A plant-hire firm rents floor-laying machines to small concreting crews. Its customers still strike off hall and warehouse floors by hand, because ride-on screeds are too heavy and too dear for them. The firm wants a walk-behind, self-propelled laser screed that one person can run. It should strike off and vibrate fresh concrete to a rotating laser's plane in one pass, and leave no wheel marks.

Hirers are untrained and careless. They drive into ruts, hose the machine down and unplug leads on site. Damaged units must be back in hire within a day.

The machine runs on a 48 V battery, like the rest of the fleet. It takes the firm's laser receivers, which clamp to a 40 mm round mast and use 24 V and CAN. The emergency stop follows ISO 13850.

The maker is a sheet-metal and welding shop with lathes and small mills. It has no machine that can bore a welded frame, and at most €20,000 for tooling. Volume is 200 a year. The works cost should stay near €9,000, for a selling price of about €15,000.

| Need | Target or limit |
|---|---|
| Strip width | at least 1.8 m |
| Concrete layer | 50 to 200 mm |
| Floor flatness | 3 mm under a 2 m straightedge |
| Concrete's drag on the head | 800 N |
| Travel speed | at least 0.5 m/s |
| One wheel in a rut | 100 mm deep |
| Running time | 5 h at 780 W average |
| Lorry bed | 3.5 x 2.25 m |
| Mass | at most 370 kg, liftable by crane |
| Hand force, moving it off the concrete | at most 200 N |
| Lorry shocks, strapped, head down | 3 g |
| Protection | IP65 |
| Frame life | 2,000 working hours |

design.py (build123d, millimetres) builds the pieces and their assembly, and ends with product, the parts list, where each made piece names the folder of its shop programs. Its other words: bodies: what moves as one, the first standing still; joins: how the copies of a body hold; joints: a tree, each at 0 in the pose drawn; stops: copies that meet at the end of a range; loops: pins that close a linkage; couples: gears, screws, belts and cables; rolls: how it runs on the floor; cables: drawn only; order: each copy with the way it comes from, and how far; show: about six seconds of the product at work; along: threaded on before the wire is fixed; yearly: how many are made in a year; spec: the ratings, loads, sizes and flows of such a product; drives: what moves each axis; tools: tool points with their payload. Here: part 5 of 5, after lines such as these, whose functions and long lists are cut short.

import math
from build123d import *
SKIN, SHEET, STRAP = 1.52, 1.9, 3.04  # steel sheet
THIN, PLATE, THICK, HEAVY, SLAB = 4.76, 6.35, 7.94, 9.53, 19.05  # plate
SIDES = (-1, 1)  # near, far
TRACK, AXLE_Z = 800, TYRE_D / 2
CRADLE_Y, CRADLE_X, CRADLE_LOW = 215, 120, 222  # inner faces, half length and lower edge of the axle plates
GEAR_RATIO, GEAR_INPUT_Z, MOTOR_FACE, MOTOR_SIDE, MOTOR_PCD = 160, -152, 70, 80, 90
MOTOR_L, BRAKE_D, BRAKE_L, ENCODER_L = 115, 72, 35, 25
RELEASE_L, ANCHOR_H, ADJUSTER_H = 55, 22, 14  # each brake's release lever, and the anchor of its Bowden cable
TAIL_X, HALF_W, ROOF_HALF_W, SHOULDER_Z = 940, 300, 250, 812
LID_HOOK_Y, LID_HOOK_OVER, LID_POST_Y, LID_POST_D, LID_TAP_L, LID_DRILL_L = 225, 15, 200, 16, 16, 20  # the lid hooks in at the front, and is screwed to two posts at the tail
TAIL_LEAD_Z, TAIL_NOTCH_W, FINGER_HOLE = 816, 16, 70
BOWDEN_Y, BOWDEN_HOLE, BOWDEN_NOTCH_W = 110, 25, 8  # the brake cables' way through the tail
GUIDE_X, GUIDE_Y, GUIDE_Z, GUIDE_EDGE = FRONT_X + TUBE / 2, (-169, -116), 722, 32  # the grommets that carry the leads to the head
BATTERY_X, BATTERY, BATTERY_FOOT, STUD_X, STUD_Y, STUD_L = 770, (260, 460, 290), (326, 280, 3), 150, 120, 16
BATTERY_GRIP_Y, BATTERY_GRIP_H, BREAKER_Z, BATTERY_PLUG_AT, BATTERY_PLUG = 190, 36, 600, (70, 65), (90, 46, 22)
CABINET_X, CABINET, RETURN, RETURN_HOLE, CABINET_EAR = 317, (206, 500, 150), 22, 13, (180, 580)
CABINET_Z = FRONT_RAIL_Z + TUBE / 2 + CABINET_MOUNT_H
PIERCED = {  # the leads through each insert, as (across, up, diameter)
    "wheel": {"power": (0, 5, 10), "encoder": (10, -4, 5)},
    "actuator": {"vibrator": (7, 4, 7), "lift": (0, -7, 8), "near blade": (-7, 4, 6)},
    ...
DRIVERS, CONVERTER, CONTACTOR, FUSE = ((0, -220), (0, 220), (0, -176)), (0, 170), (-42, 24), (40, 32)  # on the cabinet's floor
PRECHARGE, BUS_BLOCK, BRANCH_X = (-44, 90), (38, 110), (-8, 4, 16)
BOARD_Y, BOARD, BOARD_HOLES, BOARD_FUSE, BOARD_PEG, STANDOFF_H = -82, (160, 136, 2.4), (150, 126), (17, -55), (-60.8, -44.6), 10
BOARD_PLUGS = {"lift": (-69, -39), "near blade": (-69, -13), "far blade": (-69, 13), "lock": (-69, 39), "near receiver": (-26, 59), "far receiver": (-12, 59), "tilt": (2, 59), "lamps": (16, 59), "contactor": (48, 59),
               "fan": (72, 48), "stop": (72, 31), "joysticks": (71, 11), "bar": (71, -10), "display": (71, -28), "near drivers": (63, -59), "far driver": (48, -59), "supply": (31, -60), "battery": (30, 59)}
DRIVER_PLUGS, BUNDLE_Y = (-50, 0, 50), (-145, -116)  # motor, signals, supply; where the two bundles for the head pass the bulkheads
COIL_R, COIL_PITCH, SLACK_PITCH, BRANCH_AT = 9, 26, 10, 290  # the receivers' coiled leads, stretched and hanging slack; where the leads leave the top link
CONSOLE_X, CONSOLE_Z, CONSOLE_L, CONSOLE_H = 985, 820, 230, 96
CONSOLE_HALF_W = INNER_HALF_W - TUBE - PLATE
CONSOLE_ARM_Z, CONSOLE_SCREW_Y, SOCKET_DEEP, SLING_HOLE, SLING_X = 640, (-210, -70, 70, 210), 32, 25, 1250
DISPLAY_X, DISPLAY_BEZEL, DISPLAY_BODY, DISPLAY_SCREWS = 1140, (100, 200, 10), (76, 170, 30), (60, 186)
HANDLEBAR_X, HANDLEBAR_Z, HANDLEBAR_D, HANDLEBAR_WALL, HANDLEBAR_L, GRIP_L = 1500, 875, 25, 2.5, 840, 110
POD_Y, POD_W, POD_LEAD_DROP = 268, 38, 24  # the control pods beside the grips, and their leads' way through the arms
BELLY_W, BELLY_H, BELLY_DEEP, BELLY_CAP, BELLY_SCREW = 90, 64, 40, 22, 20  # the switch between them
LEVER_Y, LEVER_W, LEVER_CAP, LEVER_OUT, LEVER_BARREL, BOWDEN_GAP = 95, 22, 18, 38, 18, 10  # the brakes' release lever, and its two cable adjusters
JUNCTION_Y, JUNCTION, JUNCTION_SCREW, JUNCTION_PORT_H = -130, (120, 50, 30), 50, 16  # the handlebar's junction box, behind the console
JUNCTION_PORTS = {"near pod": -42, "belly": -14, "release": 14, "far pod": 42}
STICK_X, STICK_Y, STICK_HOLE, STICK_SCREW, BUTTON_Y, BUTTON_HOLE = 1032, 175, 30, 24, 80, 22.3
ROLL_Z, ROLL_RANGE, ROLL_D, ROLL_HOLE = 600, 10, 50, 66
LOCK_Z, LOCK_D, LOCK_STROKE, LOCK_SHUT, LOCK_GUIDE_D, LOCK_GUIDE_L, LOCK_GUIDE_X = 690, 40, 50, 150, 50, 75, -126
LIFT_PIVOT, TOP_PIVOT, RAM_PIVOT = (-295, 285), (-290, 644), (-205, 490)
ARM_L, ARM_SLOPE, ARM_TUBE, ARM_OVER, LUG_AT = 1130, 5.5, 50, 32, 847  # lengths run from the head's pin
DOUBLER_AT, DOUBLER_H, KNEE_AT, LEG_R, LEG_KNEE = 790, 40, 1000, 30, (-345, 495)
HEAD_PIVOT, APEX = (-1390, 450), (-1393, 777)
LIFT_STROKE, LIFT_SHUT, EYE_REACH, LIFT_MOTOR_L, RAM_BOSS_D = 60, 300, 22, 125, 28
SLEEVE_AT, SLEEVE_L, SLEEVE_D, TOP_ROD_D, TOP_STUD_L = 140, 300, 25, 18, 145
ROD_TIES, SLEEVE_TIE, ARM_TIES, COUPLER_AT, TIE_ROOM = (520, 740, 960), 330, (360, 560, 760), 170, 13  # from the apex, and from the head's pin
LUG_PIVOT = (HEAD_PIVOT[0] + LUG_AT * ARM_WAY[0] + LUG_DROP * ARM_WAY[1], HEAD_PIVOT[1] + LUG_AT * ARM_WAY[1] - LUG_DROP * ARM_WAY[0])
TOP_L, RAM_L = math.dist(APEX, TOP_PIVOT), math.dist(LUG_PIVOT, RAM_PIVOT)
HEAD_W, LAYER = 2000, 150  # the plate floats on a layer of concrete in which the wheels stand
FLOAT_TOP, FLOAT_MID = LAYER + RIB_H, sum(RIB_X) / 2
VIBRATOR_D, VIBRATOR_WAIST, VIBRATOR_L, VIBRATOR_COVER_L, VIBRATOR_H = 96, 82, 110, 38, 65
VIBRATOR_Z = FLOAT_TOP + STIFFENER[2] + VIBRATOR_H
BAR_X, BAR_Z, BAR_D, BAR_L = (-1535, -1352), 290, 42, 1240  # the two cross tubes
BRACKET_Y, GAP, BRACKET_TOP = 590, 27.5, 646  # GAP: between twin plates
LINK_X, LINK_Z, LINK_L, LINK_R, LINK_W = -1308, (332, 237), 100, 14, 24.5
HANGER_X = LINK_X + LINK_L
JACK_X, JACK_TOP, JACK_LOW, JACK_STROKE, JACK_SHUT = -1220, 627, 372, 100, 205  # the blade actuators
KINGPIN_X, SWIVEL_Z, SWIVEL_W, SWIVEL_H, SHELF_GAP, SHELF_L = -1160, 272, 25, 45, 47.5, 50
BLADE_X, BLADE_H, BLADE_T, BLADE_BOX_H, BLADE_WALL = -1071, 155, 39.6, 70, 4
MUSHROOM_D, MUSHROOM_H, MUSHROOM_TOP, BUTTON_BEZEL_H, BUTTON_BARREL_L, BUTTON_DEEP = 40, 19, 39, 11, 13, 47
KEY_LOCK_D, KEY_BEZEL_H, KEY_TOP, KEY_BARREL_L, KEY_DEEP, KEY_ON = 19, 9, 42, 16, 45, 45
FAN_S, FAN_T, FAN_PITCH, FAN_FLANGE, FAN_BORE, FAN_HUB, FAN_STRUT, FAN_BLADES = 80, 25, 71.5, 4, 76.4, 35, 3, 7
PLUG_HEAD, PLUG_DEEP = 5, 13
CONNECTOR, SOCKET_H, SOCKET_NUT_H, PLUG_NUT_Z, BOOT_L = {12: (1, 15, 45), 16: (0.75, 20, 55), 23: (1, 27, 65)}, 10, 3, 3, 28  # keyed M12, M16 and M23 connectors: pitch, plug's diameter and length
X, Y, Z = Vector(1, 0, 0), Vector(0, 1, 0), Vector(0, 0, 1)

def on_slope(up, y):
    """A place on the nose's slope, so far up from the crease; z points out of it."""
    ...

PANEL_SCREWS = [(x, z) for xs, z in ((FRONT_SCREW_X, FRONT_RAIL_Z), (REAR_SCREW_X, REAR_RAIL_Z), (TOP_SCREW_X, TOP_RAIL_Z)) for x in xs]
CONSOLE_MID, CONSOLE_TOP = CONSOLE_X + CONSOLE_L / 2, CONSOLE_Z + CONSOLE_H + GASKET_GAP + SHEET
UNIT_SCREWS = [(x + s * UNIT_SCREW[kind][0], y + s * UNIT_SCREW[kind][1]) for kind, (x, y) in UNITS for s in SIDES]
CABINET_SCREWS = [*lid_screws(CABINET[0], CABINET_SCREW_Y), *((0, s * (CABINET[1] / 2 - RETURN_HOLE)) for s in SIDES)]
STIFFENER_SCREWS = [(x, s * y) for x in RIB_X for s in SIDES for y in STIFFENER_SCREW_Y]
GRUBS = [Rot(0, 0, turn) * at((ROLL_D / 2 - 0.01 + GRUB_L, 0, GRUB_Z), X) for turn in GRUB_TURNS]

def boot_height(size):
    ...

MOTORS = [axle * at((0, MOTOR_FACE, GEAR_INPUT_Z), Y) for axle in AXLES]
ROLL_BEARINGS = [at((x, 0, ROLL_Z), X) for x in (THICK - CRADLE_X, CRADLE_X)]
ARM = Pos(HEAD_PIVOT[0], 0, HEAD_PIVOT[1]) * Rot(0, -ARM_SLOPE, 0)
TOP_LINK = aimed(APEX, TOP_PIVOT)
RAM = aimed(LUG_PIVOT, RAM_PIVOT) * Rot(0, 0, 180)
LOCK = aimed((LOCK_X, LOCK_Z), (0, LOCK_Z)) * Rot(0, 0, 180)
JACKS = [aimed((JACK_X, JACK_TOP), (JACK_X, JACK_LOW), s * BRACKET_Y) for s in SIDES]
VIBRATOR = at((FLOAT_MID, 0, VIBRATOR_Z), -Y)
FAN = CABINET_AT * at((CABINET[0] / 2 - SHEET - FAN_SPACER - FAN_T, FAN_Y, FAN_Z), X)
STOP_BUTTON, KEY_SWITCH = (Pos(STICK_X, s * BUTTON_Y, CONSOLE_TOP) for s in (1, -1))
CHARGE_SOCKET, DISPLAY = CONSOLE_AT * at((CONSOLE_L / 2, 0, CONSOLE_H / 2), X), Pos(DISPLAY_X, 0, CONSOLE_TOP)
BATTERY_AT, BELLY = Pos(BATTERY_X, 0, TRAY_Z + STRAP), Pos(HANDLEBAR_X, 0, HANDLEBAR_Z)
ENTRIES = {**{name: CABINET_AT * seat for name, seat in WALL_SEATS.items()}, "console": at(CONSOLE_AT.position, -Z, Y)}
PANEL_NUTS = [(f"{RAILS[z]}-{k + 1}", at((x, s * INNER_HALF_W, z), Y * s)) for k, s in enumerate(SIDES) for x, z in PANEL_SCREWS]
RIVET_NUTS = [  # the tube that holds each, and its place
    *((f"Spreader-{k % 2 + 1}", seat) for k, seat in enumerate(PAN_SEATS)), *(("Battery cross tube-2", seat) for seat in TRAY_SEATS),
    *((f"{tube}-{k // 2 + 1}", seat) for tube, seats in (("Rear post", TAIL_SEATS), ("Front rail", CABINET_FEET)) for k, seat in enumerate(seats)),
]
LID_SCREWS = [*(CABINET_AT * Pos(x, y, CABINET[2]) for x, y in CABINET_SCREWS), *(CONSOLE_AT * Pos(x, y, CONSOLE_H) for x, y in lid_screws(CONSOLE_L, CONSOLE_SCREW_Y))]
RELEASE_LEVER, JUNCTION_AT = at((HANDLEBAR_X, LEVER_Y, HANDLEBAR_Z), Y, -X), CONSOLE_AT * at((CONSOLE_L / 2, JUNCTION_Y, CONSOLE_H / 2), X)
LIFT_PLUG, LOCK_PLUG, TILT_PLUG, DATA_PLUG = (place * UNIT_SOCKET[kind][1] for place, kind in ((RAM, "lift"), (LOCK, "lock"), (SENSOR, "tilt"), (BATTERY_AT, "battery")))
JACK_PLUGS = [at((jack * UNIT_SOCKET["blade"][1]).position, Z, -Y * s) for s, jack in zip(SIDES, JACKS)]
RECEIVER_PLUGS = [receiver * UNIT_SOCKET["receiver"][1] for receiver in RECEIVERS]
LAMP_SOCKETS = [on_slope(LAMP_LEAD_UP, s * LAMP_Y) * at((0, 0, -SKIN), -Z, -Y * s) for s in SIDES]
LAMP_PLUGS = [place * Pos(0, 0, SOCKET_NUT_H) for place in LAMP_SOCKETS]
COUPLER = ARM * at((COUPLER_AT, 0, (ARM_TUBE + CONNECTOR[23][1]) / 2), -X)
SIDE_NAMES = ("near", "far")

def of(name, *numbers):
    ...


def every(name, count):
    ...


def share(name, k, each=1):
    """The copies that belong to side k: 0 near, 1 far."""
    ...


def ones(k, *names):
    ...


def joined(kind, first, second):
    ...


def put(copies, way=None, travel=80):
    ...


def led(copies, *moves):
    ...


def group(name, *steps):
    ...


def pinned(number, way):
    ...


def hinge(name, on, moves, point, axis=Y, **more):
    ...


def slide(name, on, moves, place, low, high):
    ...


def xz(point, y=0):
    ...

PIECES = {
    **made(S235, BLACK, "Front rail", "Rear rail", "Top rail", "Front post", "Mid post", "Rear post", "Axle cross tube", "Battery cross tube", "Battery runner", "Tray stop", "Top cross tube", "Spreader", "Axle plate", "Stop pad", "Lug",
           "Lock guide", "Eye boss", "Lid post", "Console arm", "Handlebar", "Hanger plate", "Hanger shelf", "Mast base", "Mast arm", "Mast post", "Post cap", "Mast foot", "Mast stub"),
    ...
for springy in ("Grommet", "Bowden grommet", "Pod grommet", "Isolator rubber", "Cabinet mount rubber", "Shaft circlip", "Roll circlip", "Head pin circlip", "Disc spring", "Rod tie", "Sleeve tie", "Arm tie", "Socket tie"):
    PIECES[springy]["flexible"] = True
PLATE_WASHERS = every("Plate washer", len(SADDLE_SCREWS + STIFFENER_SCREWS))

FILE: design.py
BODIES = {
    "frame": [],
    "fan": of("Fan rotor"),
    "key": of("Key switch lock"),
    "lock bolt": ones(0, "Lock actuator rod", "Lock bolt", "Lock bolt pin"),
    "carrier": [*ones(0, "Roll shaft", "Roll circlip", "Carrier back", "Carrier web", "Lock seat", "Arm pin", "Arm pin nut", "Ram pin", "Ram pin nut", "Carrier bolt", "Link nut"),
                *(c for name in ("Carrier cheek", "Ram boss", "Spacer", "Roll bearing inner ring") for c in every(name, 2)), *every("Grub screw", 4), "Rod end ball-2"],
    "arm": [*ones(0, "Lift arm", "Body hub", "Head hub", "Vibrator socket", "Vibrator plug"), *(c for name in ("Arm doubler", "Arm leg", "Leg web", "Lug", "Socket tie") for c in every(name, 2)),
            *every("Arm bush", 4), *every("Arm tie", 3), "Pivot screw-13", "Pivot nut-13"],
    "lift actuator": ones(0, "Lift actuator case", "Lift actuator motor", "Lift plug"),
    "lift rod": of("Lift actuator rod"),
    "top link": [*ones(0, "Top link stud", "Top link sleeve", "Top link rod", "Left-hand jam nut"), *every("Rod end", 2), *every("Jam nut", 3), *every("Rod tie", 3), "Sleeve tie-1"],
    "head": [*ones(0, "Near tower plate", "Far tower plate", "Tower web", "Head pin", "Apex bolt", "Rod end ball", "Vibrating plate", "Vibrator case"), "Link nut-2",
             *(c for name in ("Head pin circlip", "Apex washer", "Bracket foot", "Head tube", "Plate end", "Saddle", "Stiffener", "Vibrator cover") for c in every(name, 2)),
             *(c for name in ("Bracket plate", "Tube plug", "Saddle screw", "Isolator stud plate", "Isolator rubber", "Isolator top plate", "Vibrator washer", "Vibrator bolt") for c in every(name, 4)),
             *every("Isolator nut", 8), *PLATE_WASHERS, *every("Stiffener screw", len(STIFFENER_SCREWS)), *(c for name in ("Pivot screw", "Pivot nut") for c in of(name, 1, 2, 3, 7, 8, 9))],
    "eccentric": of("Vibrator rotor"),
    "blade": [*ones(0, "Blade", "Near blade bush", "Far blade bush", "Tilt sensor"), *every("Clamp screw", 6), *every("Clamp fixing screw", 6), *(c for name in ("Blade sleeve", "Mast bracket bolt", "Mast bracket nut") for c in every(name, 4)), *(c for name in ("Mast clamp", "Clamp cap", "Sensor plug") for c in every(name, 3)),
              *(c for name in ("Blade wing", "Mast base", "Mast arm", "Mast post", "Post cap", "Mast foot", "Mast stub", "Mast", "Mast plug", "Laser receiver", "Receiver window", "Receiver knob", "Knob stud") for c in every(name, 2))],
}
JOINTS = [
    hinge("head roll", "frame", "carrier", (0, 0, ROLL_Z), X, range=[-ROLL_RANGE, ROLL_RANGE], holds_by="load", after={"lift": 15}),
    slide("roll lock", "frame", "lock bolt", LOCK, 0, LOCK_STROKE),
    hinge("arm swing", "carrier", "arm", xz(LIFT_PIVOT)),
    hinge("lift actuator swing", "arm", "lift actuator", xz(LUG_PIVOT)),
    slide("lift", "lift actuator", "lift rod", RAM * Rot(180, 0, 0), RAM_L - LIFT_SHUT - LIFT_STROKE, RAM_L - LIFT_SHUT),  # the rod draws in to raise the head
    hinge("head pitch", "arm", "head", xz(HEAD_PIVOT)),
    hinge("top link swing", "carrier", "top link", xz(TOP_PIVOT)),
    hinge("vibrator", "head", "eccentric", VIBRATOR.position),
    hinge("fan", "frame", "fan", FAN.position, X),
    hinge("key", "frame", "key", KEY_SWITCH.position, Z, range=[-90, 0], holds_by=ones(0, "Key switch head", "Key switch lock")),
]
LOOPS = [
    {"between": ["lift rod", "carrier"], "at": xz(RAM_PIVOT), "axis": list(Y)},
    {"between": ["top link", "head"], "at": xz(APEX), "axis": list(Y)},  # both ends of the top link are ball joints, which the arm's pins keep in one plane
    *({"between": ["blade", "far swivel"], "type": "slot", "at": [BLADE_X + x, BRACKET_Y, SWIVEL_Z], "axis": list(X), "along": list(Y)} for x in (BLADE_WALL / 2, BLADE_T - BLADE_WALL / 2)),  # the far pin, in both walls
]
DRIVES = [
    {"joint": "lift", "by": ["Lift actuator case-1", "Lift actuator rod-1"], "rated": 6000, "peak": 7500, "speed": 15, "brake": True},
    {"joint": "roll lock", "by": ["Lock actuator case-1", "Lock actuator rod-1"], "rated": 2000, "peak": 2400, "speed": 8, "brake": True},
    {"joint": "vibrator", "by": ["Vibrator case-1", "Vibrator rotor-1"], "rated": 0.8, "peak": 2, "speed": 18000},
]
COUPLES = []
CONSOLE_NUTS, CONSOLE_SCREWS = (every(name, len(LID_SCREWS))[len(CABINET_SCREWS):] for name in ("Clinch nut", "Lid screw"))
# MIG welds; those in aluminium are TIG welds. The lid's ribs are stitched; the seams of shell, cabinet and console run all round and are ground flush.
JOINS = [
    *joined("weld", of("Bulkhead"), ones(0, "Axle cross tube", "Lock guide")), *joined("weld", of("Bulkhead", 2), of("Axle cross tube", 2)), *joined("weld", of("Axle cross tube"), every("Stop pad", 2)),
    *joined("weld", of("Top cross tube"), ones(0, "Eye boss", "Lead guide")), *joined("weld", of("Top cross tube", 2), every("Lid post", 2)), *joined("weld", of("Lid"), every("Lid rib", 3) + every("Lid hook", 2)),
    *joined("weld", every("Carrier cheek", 2), ones(0, "Carrier back", "Carrier web")), *joined("weld", of("Roll shaft"), ones(0, "Carrier back", "Carrier web")), *joined("weld", of("Carrier back"), of("Lock seat")),
    *joined("weld", of("Lift arm"), of("Head hub") + every("Lug", 2) + every("Arm doubler", 2)), *joined("weld", every("Arm leg", 2), of("Body hub") + every("Leg web", 2)),
    *joined("weld", of("Tower web"), ones(0, "Near tower plate", "Far tower plate")),
    *joined("weld", every("Head tube", 2), ones(0, "Near tower plate", "Far tower plate") + every("Bracket plate", 4)), *joined("weld", every("Battery runner", 2), every("Battery cross tube", 2)),
    *joined("weld", of("Vibrating plate"), every("Plate end", 2)), *joined("weld", of("Blade"), every("Blade wing", 2)), *joined("weld", of("Nose"), every("Side panel", 2)), *joined("weld", of("Cabinet"), every("Cabinet end", 2) + every("Cabinet ledge", 2)),
    # Bushes and seals are sold 0.03 to 0.3 over their seats' size and are drawn as they sit
    *joined("press", of("Body hub"), of("Arm bush", 1, 2)), *joined("press", of("Head hub"), of("Arm bush", 3, 4)), *joined("press", of("Cabinet"), every("Clinch nut", 8) + every("Standoff", 4)),
    *joined("press", of("Console tray"), CONSOLE_NUTS), *joined("press", of("Battery tray"), every("Battery stud", 4)), *joined("glue", of("Handlebar"), every("Grip", 2)),
    *joined("glue", of("Cabinet"), of("Cabinet gasket")), *joined("glue", of("Console tray"), of("Console gasket")), *joined("glue", of("Blade"), ones(0, "Near blade bush", "Far blade bush")),
    *joined("clamp", of("Handlebar"), every("Control pod", 2) + ones(0, "Belly switch", "Belly switch cap", "Brake release lever", "Lever cap")), *joined("press", of("Lock bolt"), of("Lock bolt pin")),
    *([tube, f"{name}-{k + 1}", "crimp"] for name, nuts in (("Rivet nut", RIVET_NUTS), ("Panel nut", PANEL_NUTS)) for k, (tube, _) in enumerate(nuts)),  # set blind, by folding the neck behind the wall
    *joined("tie", of("Top link rod"), every("Rod tie", 3)), *joined("tie", of("Top link sleeve"), of("Sleeve tie")), *joined("tie", of("Lift arm"), every("Arm tie", 3)),  # the sleeve can be turned inside its tie
    *joined("tie", ones(0, "Lift arm", "Vibrator socket"), every("Socket tie", 2)), *joined("snap", of("Head pin"), every("Head pin circlip", 2)), *joined("snap", of("Roll shaft"), of("Roll circlip")),
    *(j for name in ("Isolator", "Cabinet mount") for k in range(4) for j in joined("glue", ones(k, f"{name} rubber"), ones(k, f"{name} stud plate", f"{name} top plate"))),
    *(j for k in range(4) for j in joined("press", share("Blade link", k), share("Link bush", k, 4))),
    *(j for k, mast in enumerate((1, 2, 1)) for j in joined("clamp", of("Mast", mast), ones(k, "Mast clamp", "Clamp cap"))),
]
for k, (s, side) in enumerate(zip(SIDES, SIDE_NAMES)):
    y, (upper, lower) = s * BRACKET_Y, LINK_Z
    BODIES |= {
        f"{side} wheel": [*ones(k, "Wheel shaft", "Shaft circlip", "Gearbox key", "Hub key", "Wheel hub", "End washer", "Shaft nut", "Rim", "Tyre", "Gearbox output"), *share("Wheel bearing inner ring", k, 2), *share("Wheel bolt", k, 4)],
        f"{side} rotor": ones(k, "Wheel motor rotor", "Gearbox input"),
        f"{side} upper link": share("Blade link", 2 * k) + share("Link bush", 2 * k, 4),
        f"{side} lower link": share("Blade link", 2 * k + 1) + share("Link bush", 2 * k + 1, 4),
        f"{side} hanger": [*share("Hanger plate", k, 2), *share("Hanger shelf", k, 2), *ones(k, "Kingpin", "Kingpin nut"), *share("Pivot screw", 2 * k + 1, 3), *share("Pivot nut", 2 * k + 1, 3)],
        f"{side} actuator": ones(k, "Blade actuator case", "Blade actuator motor", "Blade actuator plug"),
        f"{side} rod": ones(k, "Blade actuator rod"),
        f"{side} swivel": ones(k, "Swivel", "Blade pin", "Disc spring") + share("Swivel bush", k, 2) + share("Thrust washer", k, 2),
    }
    JOINTS += [
        hinge(f"{side} wheel", "frame", f"{side} wheel", (0, s * TRACK / 2, AXLE_Z)),
        hinge(f"{side} rotor", "frame", f"{side} rotor", MOTORS[k].position, Z),
        hinge(f"{side} upper link swing", "head", f"{side} upper link", (LINK_X, y, upper)),
        hinge(f"{side} lower link swing", "head", f"{side} lower link", (LINK_X, y, lower)),
        hinge(f"{side} hanger swing", f"{side} upper link", f"{side} hanger", (HANGER_X, y, upper)),
        hinge(f"{side} actuator swing", "head", f"{side} actuator", (JACK_X, y, JACK_TOP)),
        slide(f"{side} blade height", f"{side} actuator", f"{side} rod", JACKS[k], JACK_SHUT - JACK_TOP + JACK_LOW, JACK_SHUT + JACK_STROKE - JACK_TOP + JACK_LOW),
        hinge(f"{side} swivel", f"{side} hanger", f"{side} swivel", (KINGPIN_X, y, SWIVEL_Z), Z),
    ]
    LOOPS += [{"between": [f"{side} lower link", f"{side} hanger"], "at": [HANGER_X, y, lower], "axis": list(Y)}, {"between": [f"{side} rod", f"{side} hanger"], "at": [JACK_X, y, JACK_LOW], "axis": list(Y)}]
    COUPLES += [{"follows": f"{side} rotor", "drive": f"{side} wheel", "ratio": s * GEAR_RATIO, "between": ones(k, "Gearbox input", "Gearbox output"), "unit": True}]
    DRIVES += [
        {"joint": f"{side} wheel", "by": ones(k, "Wheel motor stator", "Wheel motor rotor"), "rated": 260, "peak": 450, "speed": 112, "brake": True},
        {"joint": f"{side} blade height", "by": ones(k, "Blade actuator case", "Blade actuator rod"), "rated": 1000, "peak": 1500, "speed": 30, "brake": True},
    ]
    JOINS += [
        *joined("weld", ones(k, "Front rail"), ones(k, "Front post", "Mid post") + every("Axle cross tube", 2)), *joined("weld", ones(k, "Rear rail"), ones(k, "Mid post", "Rear post")),
        *joined("weld", ones(k, "Top rail"), ones(k, "Front post", "Mid post", "Rear post") + every("Top cross tube", 2)), *joined("weld", ones(k, "Mid post"), of("Battery cross tube")),
        *joined("weld", ones(k, "Rear post"), ["Battery cross tube-2", *ones(k, "Console arm")]), *joined("weld", ones(k, "Axle plate"), every("Axle cross tube", 2) + every("Spreader", 2)),
        *joined("weld", ones(k, "Console arm"), ones(0, "Console tray", "Handlebar")), *joined("weld", share("Bracket plate", k, 2), ones(k, "Bracket foot")),
        *joined("weld", share("Hanger plate", k, 2), share("Hanger shelf", k, 2)), *joined("weld", ones(k, "Mast arm"), ones(k, "Mast base", "Mast post")),
        *joined("weld", ones(k, "Carrier cheek"), ones(k, "Ram boss")), *joined("weld", ones(k, "Mast post"), ones(k, "Post cap", "Mast foot")), *joined("weld", ones(k, "Mast foot"), ones(k, "Mast stub")),
        *joined("press", ones(k, "Axle housing"), share("Wheel bearing outer ring", k, 2) + ones(k, "Axle seal")), *joined("press", ones(k, "Wheel shaft"), share("Wheel bearing inner ring", k, 2) + ones(k, "Gearbox key", "Hub key")),
        *joined("press", ones(k, "Swivel"), share("Swivel bush", k, 2)), *joined("press", ones(k, "Mast"), ones(k, "Mast plug")),
        *joined("press", ones(k, "Head tube"), of("Tube plug", k + 1, k + 3)), *joined("weld", ones(k, "Battery runner"), ones(k, "Tray stop")), *joined("weld", ones(k, "Cabinet end"), ones(k, "Cabinet ledge")),
        *joined("press", ones(k, "Cabinet ledge"), of("Clinch nut", 9 + k)), *joined("weld", ones(k, "Arm doubler"), ones(k, "Arm leg")),
    ]
JOINTS += [hinge("blade tilt", "near swivel", "blade", (BLADE_X + BLADE_T / 2, -BRACKET_Y, SWIVEL_Z), X)]


def drive_steps(k):
    out, key_way = Y * SIDES[k], X * -SIDES[k]
    inner, outer = (of("Wheel bearing outer ring", n) + of("Wheel bearing inner ring", n) for n in (2 * k + 1, 2 * k + 2))
    return [
        group(f"gear motor {k + 1}", put(ones(k, "Gearbox", "Gearbox output", "Gearbox input")), put(ones(k, "Wheel motor stator", "Wheel motor rotor", "Wheel motor brake", "Wheel motor encoder"), Z), put(share("Motor screw", k, 4), Z, 200)),
        group(f"axle {k + 1}", put(ones(k, "Axle housing")), put(outer, out), put(ones(k, "Axle seal"), out), put(ones(k, "Wheel shaft"), out, 220), put(inner, -out, 100), put(ones(k, "Shaft circlip"), -out),
              put(ones(k, "Gearbox key", "Hub key"), key_way, 100)),
        led([f"@gear motor {k + 1}"], out * -8, Z * -420), put([f"@axle {k + 1}"], out, 300), put(share("Axle housing bolt", k, 4) + share("Gearbox screw", k, 4), out, 250),
        put(ones(k, "Wheel hub"), out, 130), put(ones(k, "End washer"), out), put(ones(k, "Shaft nut"), out),
    ]


def bracket_steps(k):
    return group(f"bracket {k + 1}", put(ones(k, "Bracket foot")), put(share("Bracket plate", k, 2), Z))


def blade_steps(k):
    out, first = Y * SIDES[k], 6 * k
    links = [group(f"link {n}", put(of("Blade link", n)), put(of("Link bush", 4 * n - 3, 4 * n - 1), -Y, 20), put(of("Link bush", 4 * n - 2, 4 * n), Y, 20)) for n in (2 * k + 1, 2 * k + 2)]
    return [
        *links, put([f"@link {2 * k + 1}"], X, 150), *pinned(first + 1, out), put([f"@link {2 * k + 2}"], X, 150), *pinned(first + 2, out),
        group(f"hanger {k + 1}", put(of("Hanger plate", 2 * k + 1)), put(share("Hanger shelf", k, 2), Y), put(of("Hanger plate", 2 * k + 2), Y)),
        put([f"@hanger {k + 1}"], X, 150), *pinned(first + 4, out), *pinned(first + 5, out),
        put(ones(k, "Blade actuator case", "Blade actuator motor", "Blade actuator rod"), X, 200), *pinned(first + 3, out), *pinned(first + 6, out),
        group(f"swivel {k + 1}", put(ones(k, "Swivel")), put(of("Swivel bush", 2 * k + 1), Z, 20), put(of("Swivel bush", 2 * k + 2), -Z, 20)),
        put([f"@swivel {k + 1}"], X, 150), put(ones(k, "Kingpin"), Z, 90), put(ones(k, "Kingpin nut"), -Z, 20),
    ]


def clamp_steps(n, out):
    return [put(of("Clamp cap", n), out), put(share("Clamp screw", n - 1, 2), out)]


def mast_steps(k):
    return [
        group(f"mast bracket {k + 1}", put(ones(k, "Mast foot")), put(ones(k, "Mast stub"), Z), put(ones(k, "Mast post"), Z), put(ones(k, "Post cap"), Z), put(ones(k, "Mast arm"), X), put(ones(k, "Mast base"), X)),
        put([f"@mast bracket {k + 1}"], Z, 500), put(share("Blade sleeve", k, 2), X), put(share("Mast bracket bolt", k, 2), X), put(share("Mast bracket nut", k, 2), -X, 20), put(ones(k, "Mast clamp"), Z, 200), put(share("Clamp fixing screw", k, 2), Z),
        put(ones(k, "Mast"), Z, 600), *clamp_steps(k + 1, Y * SIDES[k]), put(ones(k, "Laser receiver", "Receiver window"), Z, 450), put(ones(k, "Receiver knob", "Knob stud"), -X), put(ones(k, "Mast plug"), Z),
    ]


def rivet_nuts(*tubes, way):
    return [f"Rivet nut-{k + 1}" for k, (tube, place) in enumerate(RIVET_NUTS) if tube in tubes and Plane(place).z_dir == way]


def mount_parts(name, k):
    return ones(k, f"{name} stud plate", f"{name} rubber", f"{name} top plate")


TOP_WAY, SLOPE_WAY = Plane(TOP_LINK).z_dir, Plane(on_slope(0, 0)).z_dir
ORDER = [
    group("console tray", put(of("Console tray")), put(CONSOLE_NUTS, Z, 10)),  # pressed over an anvil while the tray is loose and bare, and masked for the paint
    group("chassis", put(of("Front rail")), put(of("Front post"), -X), put(of("Mid post"), X), put(of("Rear rail"), X), put(of("Rear post"), X), put(of("Top rail"), Z),
          put(every("Axle cross tube", 2) + every("Battery cross tube", 2) + every("Top cross tube", 2), Y), *(put(of(name, 2), Y) for name in ("Front rail", "Front post", "Mid post", "Rear rail", "Rear post", "Top rail")),
          put(every("Battery runner", 2), -Z), put(every("Tray stop", 2), Z, 30), put(every("Axle plate", 2), -Z, 200), put(every("Spreader", 2), -Z), put(every("Bulkhead", 2), Z, 400), put(of("Lock guide"), -X), put(every("Stop pad", 2) + every("Lid post", 2) + of("Eye boss"), Z),
          put(of("Lead guide"), X), put(every("Console arm", 2), X), put(["@console tray"], Z, 150), put(of("Handlebar"), -Y, 900)),
    put(["@chassis"]), *(put(share("Panel nut", k, len(PANEL_SCREWS)), Y * s, 25) for k, s in enumerate(SIDES)), put(rivet_nuts(*every("Front rail", 2), way=Z), Z, 25),
    put(rivet_nuts(*every("Spreader", 2), way=-Z), -Z, 25), put(rivet_nuts(*every("Rear post", 2), way=X), X, 25), put(rivet_nuts("Battery cross tube-2", way=Z), Z, 25),
    *(led(ones(k, "Roll bearing housing", "Roll bearing outer ring", "Roll bearing inner ring"), X * 70, Z * 300) for k in range(2)),
    put(of("Roll bearing bolt", 1, 2), -X, 250), led(of("Roll bearing bolt", 3, 4), X * -60, Z * 250), put(every("Roll bearing washer", 4), X, 40), put(every("Roll bearing nut", 4), X, 40),
    put(every("Roll stop", 2), Z, 30), put(of("Grommet", 2, 3), X, 20),
    group("carrier", put(of("Carrier back")), put(of("Roll shaft"), X), put(of("Lock seat"), X), put(of("Carrier web"), -X), put(of("Carrier cheek"), -Y), put(of("Carrier cheek", 2), Y), put(every("Ram boss", 2), -Z)),
    put(["@carrier"], -X, 400), put(of("Roll circlip"), X, 20), *(led(of("Grub screw", k + 1, k + 3), Plane(ROLL_BEARINGS[0] * grub).z_dir * 20, Z * 250) for k, grub in enumerate(GRUBS)),
    led(of("Lock bolt"), X * 85, Z * 200), put(ones(0, "Lock actuator case", "Lock actuator motor", "Lock actuator rod"), Z, 200) | {"aside": {"Lock bolt-1": [-27, 0, 0]}},
    put(every("Lock actuator screw", 2), X), put(of("Lock bolt pin"), -Y), put(of("Lock plug"), -Y, 20),
    *drive_steps(0), *drive_steps(1), put(of("Belly pan"), -Z, 250), put(every("Pan screw", 4), -Z),
    group("battery", put(of("Battery tray")), put(every("Battery stud", 4), -Z, 20), put(of("Battery"), Z), put(every("Battery nut", 4), Z, 300)),
    put(["@battery"], X, 600), put(every("Tray screw", 2) + of("Data plug"), Z, 30),
    *(put(mount_parts("Cabinet mount", k), Z, 40) for k in range(4)),
    group("cabinet", put(of("Cabinet")), put(of("Cabinet end"), -Y), put(of("Cabinet end", 2), Y), put(every("Cabinet ledge", 2), Z), put(every("Clinch nut", 10), Z, 10), put(every("Standoff", 4), -Z, 20),
          put(every("Lead entry", 4), -X, 20), put(of("Lead entry", 5, 6, 7), X, 20),
          *(led(ones(k, "Entry nut"), X * 40, Y * -40 * s, Z * 120) for k, s in enumerate(SIDES)), led(of("Entry nut", 3, 4), X * 40, Z * 120), led(of("Entry nut", 5, 6, 7), X * -40, Z * 160), *(led(ones(k, "Motor driver"), Z * 5, Y * -20 * s, Z * 170) for k, s in enumerate(SIDES)),
          put(of("Control board"), Z, 160), put(every("Board screw", 4), Z, 160), put(every("Fan screw", 4), X), put(every("Fan spacer", 4), -X, 60),
          led(ones(0, "Fan frame", "Fan rotor"), X * -60, Z * 120), put(of("Fan guard"), -X, 20), put(every("Fan nut", 4), -X, 20),
          put(of("Motor driver", 3) + ones(0, "Converter", "Contactor", "Fuse holder", "Precharge relay", "Distribution block"), Z, 170), put(every("Unit screw", len(UNIT_SCREWS)), -Z), put(of("Cabinet gasket"), Z, 20)),
    led(["@cabinet"], Z * 22, X * -10, Y * -650), *(led(share("Cabinet nut", k, 2), Z * 30, Y * s * 80) for k, s in enumerate(SIDES)),
    put(every("Wheel lead insert", 2) + ones(0, "Actuator lead insert", "Head lead insert"), -X, 15), put(every("Entry cap", 4), -X, 15),
    put(ones(0, "Signal lead insert", "Plus lead insert", "Minus lead insert"), X, 15), put(of("Entry cap", 5, 6, 7), X, 15), put(of("Cabinet lid"), Z, 300), put(every("Lid screw", 10), Z, 30),
    group("arm", put(of("Lift arm")), put(of("Head hub"), Y, 250), put(every("Lug", 2), -Z), put(of("Arm doubler"), -Y), put(of("Arm doubler", 2), Y), put(of("Arm leg"), -Y), put(every("Leg web", 2), Y), put(of("Arm leg", 2), Y),
          put(of("Body hub"), Y, 100), put(of("Arm bush", 1, 3), -Y), put(of("Arm bush", 2, 4), Y)),
    put(["@arm"], -X, 200), put(of("Arm pin"), -Y, 140), put(of("Arm pin nut"), Y, 30),
    led(ones(0, "Lift actuator case", "Lift actuator motor", "Lift actuator rod"), Z * -55, X * -200, Z * -150), *pinned(13, -Y), put(of("Ram pin"), -Y, 140), put(of("Ram pin nut"), Y, 30), put(of("Lift plug"), -Y, 20),
    group("top link", put(of("Top link rod")), put(of("Left-hand jam nut"), -TOP_WAY), put(of("Top link sleeve"), -TOP_WAY), put(of("Top link stud"), -TOP_WAY), put(of("Jam nut", 2), -TOP_WAY, 130), put(of("Jam nut"), -TOP_WAY),
          put(ones(0, "Rod end", "Rod end ball"), -TOP_WAY), put(of("Jam nut", 3), TOP_WAY), put(ones(1, "Rod end", "Rod end ball"), TOP_WAY)),
    put(["@top link"], -X, 150), put(every("Spacer", 2), Z, 200), put(of("Carrier bolt"), -Y, 140), put(of("Link nut"), Y, 30),
    group("head",
          *(group(f"saddle {k + 1}", put(ones(k, "Saddle")), *(put(mount_parts("Isolator", 2 * k + n), Z) for n in range(2)), put(share("Isolator nut", k, 2), -Z, 30)) for k in range(2)),
          group("plate", put(of("Vibrating plate")), put(of("Plate end"), -Y), put(of("Plate end", 2), Y), put(["@saddle 1"], Z), put(["@saddle 2"], Z), put(every("Stiffener", 2), Z), put(PLATE_WASHERS, Z),
                put(every("Saddle screw", 4) + every("Stiffener screw", len(STIFFENER_SCREWS)), Z)),
          put(["@plate"]),
          group("head frame", group("tower", put(of("Tower web")), put(of("Near tower plate"), -Y), put(of("Far tower plate"), Y)), put(["@tower"]),
                put(every("Head tube", 2), Y, 900), bracket_steps(0), put(["@bracket 1"], -Y), bracket_steps(1), put(["@bracket 2"], Y),
                *(led(share("Tube plug", k, 2), Y * s * (PLUG_DEEP + 0.5), Z * 80) for k, s in enumerate(SIDES))),
          put(["@head frame"], Z, 200), put(share("Isolator nut", 1, 4), Z, 120),
          led(ones(0, "Vibrator case", "Vibrator rotor") + every("Vibrator cover", 2), Z * 53, X * -250), *(led(every(name, 4), Z * 150, X * -250) for name in ("Vibrator washer", "Vibrator bolt")), *blade_steps(0), *blade_steps(1),
          group("blade", put(of("Blade")), put(of("Blade wing"), -Y), put(of("Blade wing", 2), Y), put(ones(0, "Near blade bush", "Far blade bush"), -X)),
          put(of("Thrust washer", 1, 3), X), put(["@blade"], X), put(of("Thrust washer", 2, 4), X), put(every("Disc spring", 2), X), put(every("Blade pin", 2), X), *mast_steps(0), *mast_steps(1),
          group("sensor", put(of("Mast clamp", 3)), put(of("Tilt sensor"), Z), put(share("Clamp fixing screw", 2, 2), -Z)), led(["@sensor"], Y * 25, Z * 200), *clamp_steps(3, -Y)),
    put(["@head"], -X, 700), put(of("Head pin"), -Y, 330), put(of("Head pin circlip"), -Y, 20), put(of("Head pin circlip", 2), Y, 20), put(every("Apex washer", 2), Z), put(of("Apex bolt"), -Y), put(of("Link nut", 2), Y, 30),
    put(of("Vibrator socket"), Z, 40), {"put": every("Rod tie", 3) + every("Arm tie", 3) + every("Socket tie", 2) + of("Sleeve tie"), "in_place": "tied"},
    put(of("Vibrator plug"), Plane(COUPLER).z_dir, 20), put(every("Blade actuator plug", 2), Z, 20), put(every("Sensor plug", 2), -Z, 20), put(of("Sensor plug", 3), Y, 20),
    put(of("Lead entry", 8), -Z, 20), put(of("Entry nut", 8), Z, 120), put(of("Console lead insert"), -Z, 20), put(of("Entry cap", 8), -Z, 20), put(of("Junction box"), X, 20), put(every("Junction screw", 2), -X, 20),
    put(of("Charge socket"), X, 45), put(of("Charge socket nut"), -X, 45), put(of("Console gasket"), Z, 20),
    group("console panel", put(of("Console panel")), put(every("Joystick", 2), -Z), put(every("Joystick screw", 4), Z), put(of("Display"), Z), put(every("Display screw", 4), -Z),
          *(step for name, top in (("Stop button", ("body", "head")), ("Key switch", ("head", "lock"))) for step in (put([f"{name} {part}-1" for part in top], Z), put(of(f"{name} nut"), -Z), put(of(f"{name} contacts"), -Z)))),
    put(["@console panel"], Z), put(CONSOLE_SCREWS, Z), *(put(ones(k, name), Y * s, 180) for k, s in enumerate(SIDES) for name in ("Pod grommet", "Control pod", "Grip")),
    put(of("Belly switch"), X), put(of("Belly switch cap"), -X), put(every("Belly switch screw", 2), -X),
    put(of("Brake release lever"), -X), put(of("Lever cap"), X), put(every("Lever screw", 2), X),
    led(of("Tail panel"), X * 3, Z * -215, X * 400), put(every("Tail screw", 4) + ones(0, "Grommet", "Bowden grommet"), X, 30),
    group("shell", put(of("Nose")), put(of("Side panel"), -Y), put(of("Side panel", 2), Y), put(every("Lamp socket", 2), SLOPE_WAY, 20), put(every("Lamp socket nut", 2), -SLOPE_WAY, 20),
          *(put(ones(k, "Work lamp", "Lamp lens", "Lamp stirrup"), SLOPE_WAY) for k in range(2)), put(every("Lamp nut", 2), -SLOPE_WAY, 20)),
    put(of("Lifting eye"), Z), put(["@shell"], Z, 600), *(led(ones(k, "Lamp plug"), SLOPE_WAY * -8, Y * -40 * s, Z * -40) for k, s in enumerate(SIDES)),
    group("lid", put(of("Lid")), put(every("Lid rib", 3) + every("Lid hook", 2), -Z), put(of("Lid handle"), Z), put(every("Handle screw", 2), -Z)), led(["@lid"], X * (LID_HOOK_OVER + 3), Z * 200), put(every("Roof screw", 2), Z, 30),
    *(step for k, s in enumerate(SIDES) for step in (put(share("Panel screw", k, len(PANEL_SCREWS)), Y * s, 30), put(ones(k, "Rim", "Tyre"), Y * s, 150), put(share("Wheel bolt", k, 4), Y * s))),
]


def lead(d, *corners, r=0, finish="black rubber"):
    """A cable through corners, each a point on the frame or (body, point), with bends of radius r or 3.6 diameters."""
    bodies, points = zip(*((c[0], Vector(c[1])) if isinstance(tuple(c)[0], str) else ("frame", Vector(c)) for c in corners))
    legs = [b - a for a, b in zip(points, points[1:])]
    ways, through = [leg.normalized() for leg in legs], []
    for k, (body, p, a, b) in enumerate(zip(bodies[1:], points[1:], ways, ways[1:])):
        half = math.radians(a.get_angle(b)) / 2
        room = 0.48 * min(legs[k].length, legs[k + 1].length)
        back = max(3.6 * d * math.tan(half), min(max(r * math.tan(half), d), room))
        crown = [(body, p + (b - a).normalized() * back * math.tan(half / 2), (a + b).normalized())] if half > 0.4 else []
        through += [(body, p - a * back, a), *crown, (body, p + b * back, b)]
    return {"d": d, "finish": finish, "through": [station(*s) for s in ((bodies[0], points[0], ways[0]), *through, (bodies[-1], points[-1], ways[-1]))]}


def station(body, point, way):
    return [body, [round(v, 1) for v in point], [round(v, 3) for v in way]]


def coil(body, line, first, pitch):
    """The stations of a lead that is coiled about line, which starts along first."""
    centre = Edge.make_spline([Vector(p) for p in line], tangents=[first, Vector(line[-1]) - Vector(line[-2])])
    steps, turns = 4 * round(centre.length / pitch), []
    for k in range(steps + 1):
        way, swell = centre.tangent_at(k / steps), min(1, k / 6, (steps - k) / 6)
        out = way.cross(X).normalized().rotate(Axis((0, 0, 0), way), 90 * k) * COIL_R * swell
        turns.append(station(body, centre.position_at(k / steps) + out, (way * pitch + way.cross(out) * 2 * math.pi).normalized()))
    return turns


def coiled(d, line, *rest, slack=()):
    """A receiver's lead: coiled about line from the socket on, then closely about slack, where it hangs from the body, and then plain through the rest."""
    turns = coil("blade", line, -Z, COIL_PITCH) + (coil("frame", slack, Vector(slack[1]) - Vector(slack[0]), SLACK_PITCH) if slack else [])
    body, end, way = turns[-1]
    tail = lead(d, (body, end), (body, Vector(end) + Vector(way) * 40), *rest, r=60)
    return tail | {"through": [station("blade", Vector(line[0]) + Z * 30, -Z), *turns, *tail["through"][1:]]}


def in_cabinet(place, x, y, z):
    return Vector(CABINET_X + place[0] + x, place[1] + y, CABINET_Z + SHEET + z)


def plug(name, y=0):
    return Vector(CABINET_X + BOARD_PLUGS[name][0], BOARD_Y + BOARD_PLUGS[name][1] + y, CABINET_Z + STANDOFF_H + BOARD[2] + 9)


def over(point, z):
    return Vector(point.X, point.Y, z)


def bridge(d, a, b, z, **more):
    """A lead inside the cabinet, from one upright terminal to another."""
    return lead(d, a, over(a, z), over(b, z), b, **more)


def driver_plug(k, which, x=0):
    return in_cabinet(DRIVERS[k], DRIVER_PLUGS[which] + x, 0, 80)


def pierced(entry, name, out):
    """On the line of a lead's hole in its insert, so far outside the wall."""
    across, up, _ = PIERCED[entry.split()[-1]][name]
    return (ENTRIES[entry] * Pos(across, up, out)).position


def to_guide(entry, name):
    """From a front entry, past the bulkheads and through the lead guide, each lead at its place in the bundle."""
    bundle, (across, up, _) = entry == "head", PIERCED[entry][name]
    return [pierced(entry, name, 44), Vector(120, BUNDLE_Y[bundle] - across, 665 + up), *(Vector(GUIDE_X + x, GUIDE_Y[bundle] - across, GUIDE_Z + up) for x in (35, -30))]


def forward(start, entry, name):
    """From a plug on the board, out of the cabinet and through the lead guide."""
    inner = pierced(entry, name, -22)
    inside = [Vector(start.X, inner.Y, inner.Z)] if start.X < FRONT_WALL + 60 else [over(start, inner.Z), inner]
    return [start, start + Z * 15, *inside, *to_guide(entry, name)]


def along_top_link(y, z, end):
    """From the bundle, over the carrier and out of the nose's slot, and along the top link to end."""
    on_link = [("top link", (TOP_LINK * Pos(-d / 2 - z, y, s)).position) for d, s in ((TOP_ROD_D, TOP_L - 130), (TOP_ROD_D, ROD_TIES[0] - 10), (SLEEVE_D, SLEEVE_AT + SLEEVE_L + 15), (SLEEVE_D, end))]
    return [Vector(-270, y, 722 + z), *on_link]

def to_tail(entry, name, y, z):
    """From a rear entry, over the battery, out of the tail and down into a drip loop; y, z: its place in the bundle."""
    gate = pierced(entry, name, 70)
    tail = [Vector(TAIL_X + x + 0.4 * z, y, TAIL_LEAD_Z + z) for x in (-55, 20)]
    return [gate, Vector(580, gate.Y, 735 + z), *tail, tail[1] + Vector(46, 0, -46)]


def to_console(start, entry, name, end, upright=True, **more):
    """From start in the cabinet, and up through the console's floor."""
    across, up, d = PIERCED["console"][name]
    riser, last = over(pierced("console", name, 0), TAIL_LEAD_Z - 46 - up), [over(end, CONSOLE_Z + 25), end] if upright else [end]
    return lead(d, *start, *to_tail(entry, name, across, -up), riser, over(riser, last[0].Z), *last, **more)


def under_fan(start, name):
    """From a plug on the board's rear edge to the signal entry."""
    hole = pierced("signal", name, 0)
    return [start, over(start, hole.Z), Vector(start.X, hole.Y, hole.Z)]


def rising(start, entry, name):
    """From an upright terminal to a rear entry."""
    inner = pierced(entry, name, -20)
    return [start, over(start, inner.Z), inner]


def battery_lead(entry, y, terminal, **more):
    start, gate = (BATTERY_AT * Pos(BATTERY_PLUG_AT[0] - BATTERY_PLUG[0] / 2, BATTERY_PLUG_AT[1] + y, BATTERY[2] + BATTERY_PLUG[2] / 2)).position, pierced(entry, "battery", 90)
    return lead(9, start, Vector(600, start.Y, start.Z), gate, over(terminal, gate.Z), terminal, **more)


def wheel_leads(k):
    s, entry, power, signal = SIDES[k], f"{SIDE_NAMES[k]} wheel", driver_plug(k, 0), driver_plug(k, 1, -10)
    socket, encoder = Vector(MOTOR_SIDE / 2 + 7, s * (MOTOR_Y + 12), AXLE_Z + MOTOR_FACE + MOTOR_L - 20), Vector(0, s * (MOTOR_Y + 31), AXLE_Z + MOTOR_FACE + MOTOR_L + BRAKE_L + 12)
    thick, thin = pierced(entry, "power", 0), pierced(entry, "encoder", 0)
    return [
        lead(10, power, over(power, thick.Z), (socket.X, thick.Y, thick.Z), socket + Y * s * 45, socket, finish="orange rubber"),
        lead(5, signal, (signal.X, thin.Y, thin.Z), (0, thin.Y, thin.Z), encoder + Y * s * 40, encoder),
    ]


def boot(place, size, out=0, angled=True):
    """Where the lead leaves the plug at place, or so far beyond."""
    return (place * (Pos(BOOT_L + out, 0, boot_height(size)) if angled else Pos(0, 0, CONNECTOR[size][2] + out))).position


def lamp_leads(k):
    way, end = forward(plug("lamps", 3 * SIDES[k]), "head", f"{SIDE_NAMES[k]} lamp"), boot(LAMP_PLUGS[k], 12)
    own = [(LAMP_SOCKETS[k] * Pos(0, 0, -SKIN - out)).position for out in (10, 33)]
    return [lead(4, *way[:-1], (end.X, way[-1].Y, way[-1].Z), (end.X, way[-1].Y, end.Z), end), lead(4, *own)]


def release_cables(k):
    """A Bowden cable from the handlebar's lever, under the console and over battery and cabinet to one brake; and its bare wire, on to the stirrup."""
    s, seat = SIDES[k], MOTOR_L + BRAKE_L + ANCHOR_H + ADJUSTER_H
    start, y = (RELEASE_LEVER * Pos(LEVER_OUT, s * BOWDEN_GAP / 2, -LEVER_BARREL)).position, BOWDEN_Y + s * BOWDEN_GAP / 2
    anchor, stirrup = ((MOTORS[k] * Pos(RELEASE_L, 0, z)).position for z in (seat, MOTOR_L + BRAKE_L / 2 + 5))
    way = [start, start - Y * 70, (1380, start.Y - 70, start.Z), (1240, y, 790), (1010, y, 790), *((TAIL_X + x, y, TAIL_LEAD_Z) for x in (25, -55)), (800, y, 790), (400, y, 790), over(anchor, 790), anchor]
    return [lead(5, *way, r=70), lead(1.5, anchor, stirrup, finish="stainless steel")]


def to_junction(d, port, *way):
    end = (JUNCTION_AT * Pos(JUNCTION_PORTS[port], 0, JUNCTION[2] + JUNCTION_PORT_H)).position
    return lead(d, *way, end + X * 30, end)


def from_pod(s):
    """Through the console arm, and forward along its inside."""
    return [(x, s * y, HANDLEBAR_Z - POD_LEAD_DROP) for x, y in ((HANDLEBAR_X, POD_Y), (HANDLEBAR_X, CONSOLE_HALF_W - 36), (HANDLEBAR_X - 70, CONSOLE_HALF_W - 4), (1330, CONSOLE_HALF_W - 4))]


def blade_lead(k):
    s, end = SIDES[k], boot(JACK_PLUGS[k], 16)
    sag = ("head", (-1150, s * 330, 635 - 45 * k))
    return lead(6, *forward(plug(f"{SIDE_NAMES[k]} blade"), ("actuator", "head")[k], f"{SIDE_NAMES[k]} blade"), *along_top_link(3 * s, 3, BRANCH_AT), ("top link", (-1150, s * 60, 745)), sag, (f"{SIDE_NAMES[k]} actuator", end - Y * s * 60), (f"{SIDE_NAMES[k]} actuator", end), r=120)


FRONT_WALL, MOTOR_Y = CABINET_X - CABINET[0] / 2, CRADLE_Y + THICK + GEAR_INPUT_Z
FUSE_IN, FUSE_OUT, FUSE_CONTROL, FUSE_CHARGE, FUSE_PRECHARGE = (in_cabinet(FUSE, *point) for point in ((0, -28, 38), (0, 28, 38), (8, 0, 28), (-8, -10, 28), (-11, 38, 28)))
CHARGE_POLES = [(CHARGE_SOCKET * Pos(s * 4, 0, -SOCKET_DEEP)).position for s in SIDES]
PRECHARGE_IN, PRECHARGE_OUT, PRECHARGE_COIL = (in_cabinet(PRECHARGE, x, y, 26) for x, y in ((10, -10), (-20, -10), (28, 10)))
CONTACTOR_OUT, CONTACTOR_IN, COIL = in_cabinet(CONTACTOR, -13, 0, 70), in_cabinet(CONTACTOR, 13, 0, 70), in_cabinet(CONTACTOR, 27, -23, 8)
CONVERTER_OUT, CONVERTER_IN = (in_cabinet(CONVERTER, x, 0, 76) for x in (-55, 55))
PLUS_BAR, MINUS_BAR = (in_cabinet(BUS_BLOCK, 0, y, 40) for y in (-15, 15))
VIBRATOR_GLAND, BAR_GLAND = Vector(FLOAT_MID - 18, 0, VIBRATOR_Z + VIBRATOR_WAIST / 2 + 6), (JUNCTION_AT * Pos(0, -JUNCTION[1] / 2 - JUNCTION_PORT_H, JUNCTION[2] / 2)).position
COIL_TOPS = [boot(place, 12, 30, angled=False) for place in RECEIVER_PLUGS]
VIBRATOR_LOOP = [("head", (BAR_X[0] + x, y, BAR_Z + z)) for x, y, z in ((95, 50, 220), (35, 60, 110), (-35, 30, 55), (-38, 130, 55), (-45, 130, -25), (-55, 20, -25), (-55, 0, VIBRATOR_GLAND.Z - BAR_Z))]  # slack for the plate's shaking
ON_ARM = [("arm", (ARM * Pos(x, 0, ARM_TUBE / 2 + 3.5)).position) for x in (KNEE_AT, ARM_TIES[0] - 30)]

# Rails
#   48 V, 60 A peak: battery with its breaker and plug, 80 A fuse, contactor and distribution block, on 16 mm2. From the block, on 2.5 mm2, the two wheel drivers (20 A, fused at 25 A each) and the vibrator's (6 A, fused at 10 A).
#     The battery reports voltage, current, charge and warnings by its CAN lead; the display warns at 20% of charge, and at 10% the vibrator stops, which leaves enough to drive out.
#   48 V, 2.7 A: 3 A fuse, precharge relay and its 22 ohms with their thermal cut-out, past the contactor. The board switches that coil by a transistor of its own, and for one second at most:
#     the contactor closes if the drivers then report nine tenths of the voltage that the battery reports. Either way the relay drops, so that an open contactor leaves the bus dead.
#   48 V, 20 A: the charging socket, by the 30 A charge fuse to the battery, and by the minus bar back.
#   48 V, 16 A: 20 A control fuse to the converter, which the key switch turns on at its remote input.
#   24 V, 30 A (27 at the most are drawn): converter to the control board. Behind its 7.5 A fuse, resettable fuses guard the thin leads of lamps and fan, CAN units, the drivers' logic and each stop channel.
#   24 V behind the board's 25 A fuse and 30 A relay, 23 A peak, precharged through 100 ohms: four H-bridges, each behind a fuse of its own. Lift: 9 A, fused at 15 A, on 1.5 mm2.
#     Each blade actuator with its brake, and the roll lock: 3 A, fused at 5 A, on 0.5 mm2. The lift's brake is mechanical, and takes up the head's weight as it is lowered, so that the motor feeds nothing back.
#   5 V, 0.5 A and 3.3 V, 0.3 A: made on the board behind a diode and a store, for CAN and the microcontroller. Joysticks and pods take the 5 V through a resettable fuse and a diode.
#   3.3 V, 10 mA: a regulator of its own for the three potentiometers, each through 1 kilohm, and the lock's two end switches. Their signals come in through a filter and a clamp.
# Stop circuit, in two channels, each with a contact of the stop button and a lead of its own. The first feeds the coils of contactor, precharge relay and board relay. The second, through the release lever's switch and the
#   hold-to-run lever of either pod, feeds the drivers' safe torque off and the wheel brakes. The board reads both, the levers, the belly switch, the contactor's mirror contact and the relay's rail, and starts only if all agree.
# The bar's lead has ten cores to the junction box: 5 V, ground, the two rockers, lift up, lift down (the pods' buttons in parallel), the second stop channel, and its returns through release, hold-to-run and belly switch.
# At work the lift holds the head level by the tilt sensor. The buttons raise the head off the slab only once the lock's end switch reports it shot; it is drawn as the head lands.
# Each wheel motor and its brake hang on their driver by the orange lead, and the encoder by the thin one; drivers, battery, receivers, tilt sensor and display talk to the board by CAN.
# Every lead to an actuator, sensor or lamp is made up with a plug at each end. The head comes off, or a unit is changed, at the plug beside it, with lid and cabinet shut.
# Ties beside each entry and grommet take the pull off the plugs, and hold the handlebar's leads and the Bowden cables to console and chassis; only the ties on arm and top link are drawn
CABLES = [
    battery_lead("plus", -11, FUSE_IN, finish="red rubber"),
    battery_lead("minus", 11, MINUS_BAR + X * 20),
    bridge(9, FUSE_OUT, CONTACTOR_IN, 606, finish="red rubber"),
    bridge(9, CONTACTOR_OUT, PLUS_BAR - X * 30, 606, finish="red rubber"),
    bridge(3, FUSE_PRECHARGE, PRECHARGE_IN, 570, finish="red rubber"),
    bridge(3, CONTACTOR_OUT + Y * 4, PRECHARGE_OUT, 586, finish="red rubber"),
    *(bridge(8, PLUS_BAR + Vector(x, 15, 0), driver_plug(k, 2, dx), z) for k, (x, dx, z) in enumerate(zip(BRANCH_X, (-8, 10, -14), (641, 630, 631)))),
    bridge(4, FUSE_CONTROL, CONVERTER_IN - X * 10, 597, finish="red rubber"),
    bridge(4, MINUS_BAR - X * 32, CONVERTER_IN, 605),
    bridge(9, CONVERTER_OUT, plug("supply"), 620),
    bridge(4, plug("contactor", -2), COIL, 550),
    bridge(3, plug("contactor", 2), PRECHARGE_COIL, 558),
    *(bridge(5, plug(name, y), driver_plug(k, 1, 8), z) for k, name, y, z in ((0, "near drivers", -2, 610), (2, "near drivers", 2, 602), (1, "far driver", 0, 614))),
    lead(3, plug("fan"), plug("fan") + Z * 12, *((FAN * Pos(y, z, 11)).position for y, z in ((FAN_S / 2 + 18, -50), (FAN_S / 2 + 18, 0), (FAN_S / 2, 0)))),
    *wheel_leads(0), *wheel_leads(1),
    lead(7, driver_plug(2, 0), pierced("actuator", "vibrator", FRONT_WALL - driver_plug(2, 0).X), *to_guide("actuator", "vibrator"), (-300, -130, 600), (-345, -10, 600), *ON_ARM,
         *(("arm", boot(COUPLER * Rot(180, 0, 0), 23, out, angled=False)) for out in (30, 0)), r=50),
    lead(7, *(("arm", boot(COUPLER, 23, out, angled=False)) for out in (0, 50)), *VIBRATOR_LOOP, ("head", VIBRATOR_GLAND), r=50),
    lead(8, *forward(plug("lift"), "actuator", "lift"), (-255, -172, 640), (-270, -150, 400), *(("lift actuator", boot(LIFT_PLUG, 23, out) - Y * aside) for out, aside in ((110, 25), (45, 0), (0, 0))), r=40),
    lead(5, *forward(plug("lock"), "head", "lock")[:-3], *(boot(LOCK_PLUG, 12, out, angled=False) for out in (35, 0))),
    lead(4, *rising(plug("battery"), "plus", "battery data"), pierced("plus", "battery data", 90), over(boot(DATA_PLUG, 12, 190), pierced("plus", "battery data", 0).Z), boot(DATA_PLUG, 12, 190), boot(DATA_PLUG, 12)),
    *lamp_leads(0), *lamp_leads(1), blade_lead(0), blade_lead(1), *release_cables(0), *release_cables(1),
    lead(4, *forward(plug("tilt"), "head", "tilt"), *along_top_link(-3, 8, BRANCH_AT - 10), ("top link", (-1160, -60, 735)), ("blade", (-1190, -360, 610)), *(("blade", boot(TILT_PLUG, 12, out, angled=False)) for out in (150, 0)), r=120),
    coiled(3.5, [COIL_TOPS[0], (-1090, -660, 1353), (-925, -475, 1027), (-770, -330, 715)], (-300, -25, 722), *forward(plug("near receiver"), "head", "near receiver")[::-1],
           slack=[(-745, -310, 670), (-660, -250, 550), (-540, -160, 480), (-440, -75, 545), (-400, -45, 600)]),
    coiled(3.5, [COIL_TOPS[1], (-1225, 735, 1302), (-1173, 450, 1008), (-1150, 220, 830)], ("top link", (-1150, 25, 760)), *along_top_link(3, 8, BRANCH_AT + 10)[::-1], *forward(plug("far receiver"), "head", "far receiver")[::-1]),
    *(to_console(under_fan(plug("joysticks", 3 * s), f"{side} joystick"), "signal", f"{side} joystick", Vector(STICK_X, s * STICK_Y, CONSOLE_TOP - SHEET - 45)) for s, side in zip(SIDES, SIDE_NAMES)),
    *(to_console(under_fan(plug("stop", 3 * s), name), "signal", name, Vector(STICK_X + 5 * s, BUTTON_Y - 14, CONSOLE_TOP - BUTTON_DEEP)) for s, name in zip(SIDES, ("first stop", "second stop"))),
    to_console(under_fan(plug("display"), "display"), "signal", "display", Vector(DISPLAY_X + 20, 40, CONSOLE_TOP - DISPLAY_BODY[2])),
    to_console(rising(CONVERTER_IN + X * 10, "minus", "key"), "minus", "key", Vector(STICK_X, 15 - BUTTON_Y, CONSOLE_TOP - KEY_DEEP)),
    to_console(rising(FUSE_CHARGE, "plus", "charge plus"), "plus", "charge plus", CHARGE_POLES[0], upright=False, finish="red rubber"),
    to_console(rising(MINUS_BAR - X * 10, "minus", "charge minus"), "minus", "charge minus", CHARGE_POLES[1], upright=False),
    lead(6, *under_fan(plug("bar"), "bar"), *to_tail("signal", "bar", 0, 0), (1060, BAR_GLAND.Y, 790), over(BAR_GLAND, 790), BAR_GLAND, r=40),
    to_junction(5, "near pod", *from_pod(-1)), to_junction(5, "far pod", *from_pod(1), (1320, 150, 800), (1320, -20, 800)),
    to_junction(4, "belly", (HANDLEBAR_X + 8, -BELLY_W / 2, HANDLEBAR_Z - 16), (HANDLEBAR_X + 8, -205, HANDLEBAR_Z - 16), *((x, 4 - CONSOLE_HALF_W, HANDLEBAR_Z - 16) for x in (1440, 1380))),
    to_junction(4, "release", *((RELEASE_LEVER * Pos(*point)).position for point in ((28, 0, 0), (28, 0, -125)))),
]

product = {
    "name": "Two-wheeled laser concrete screed",
    "yearly": 200,
    "pieces": PIECES,
    "bodies": BODIES,
    "joins": JOINS,
    "joints": JOINTS,
    "stops": [{"joint": "head roll", "at": -s * ROLL_RANGE, "between": ["Carrier back-1", f"Roll stop-{k + 1}"]} for k, s in enumerate(SIDES)],
    "loops": LOOPS,
    "couples": COUPLES,
    "drives": DRIVES,
    "tools": [{"on": "Blade-1", "at": [BLADE_X + BLADE_T, 0, LAYER], "payload_kg": 0}],
    "rolls": {"along": list(X), "wheels": [[f"{side} wheel", f"Tyre-{k + 1}"] for k, side in enumerate(SIDE_NAMES)]},  # the third support is the plate on the concrete, or with the head raised the hands on the bar, with about 175 N
    "cables": CABLES,
    "order": ORDER,
    "show": [
        {"move": {"roll": 400, "vibrator": 1800, "fan": 1440, "near blade height": 25, "far blade height": -20, "head roll": 2}, "seconds": 1.5, "steady": True},
        {"move": {"roll": 800, "vibrator": 3600, "fan": 2880, "near blade height": -25, "far blade height": 20, "head roll": -2}, "seconds": 1.5, "steady": True},
        {"move": {"near blade height": 0, "far blade height": 0, "head roll": 0}, "seconds": 0.5},
        {"move": {"roll lock": LOCK_STROKE}, "seconds": 0.5},
        {"move": {"lift": 32, "near blade height": -30, "far blade height": -30}, "seconds": 1.5},
        {"move": {"lift": 0, "roll lock": 0, "near blade height": 0, "far blade height": 0}, "seconds": 1},
    ],
    "spec": {
        "grams": 300000, "volts": 48, "watts": 780, "run_hours": 5, "ip": 65,
        "loads": [{"on": "Blade-1", "newtons": 800, "way": [-1, 0, 0], "at": [BLADE_X + BLADE_T, 0, LAYER + 40]}],
    },
}
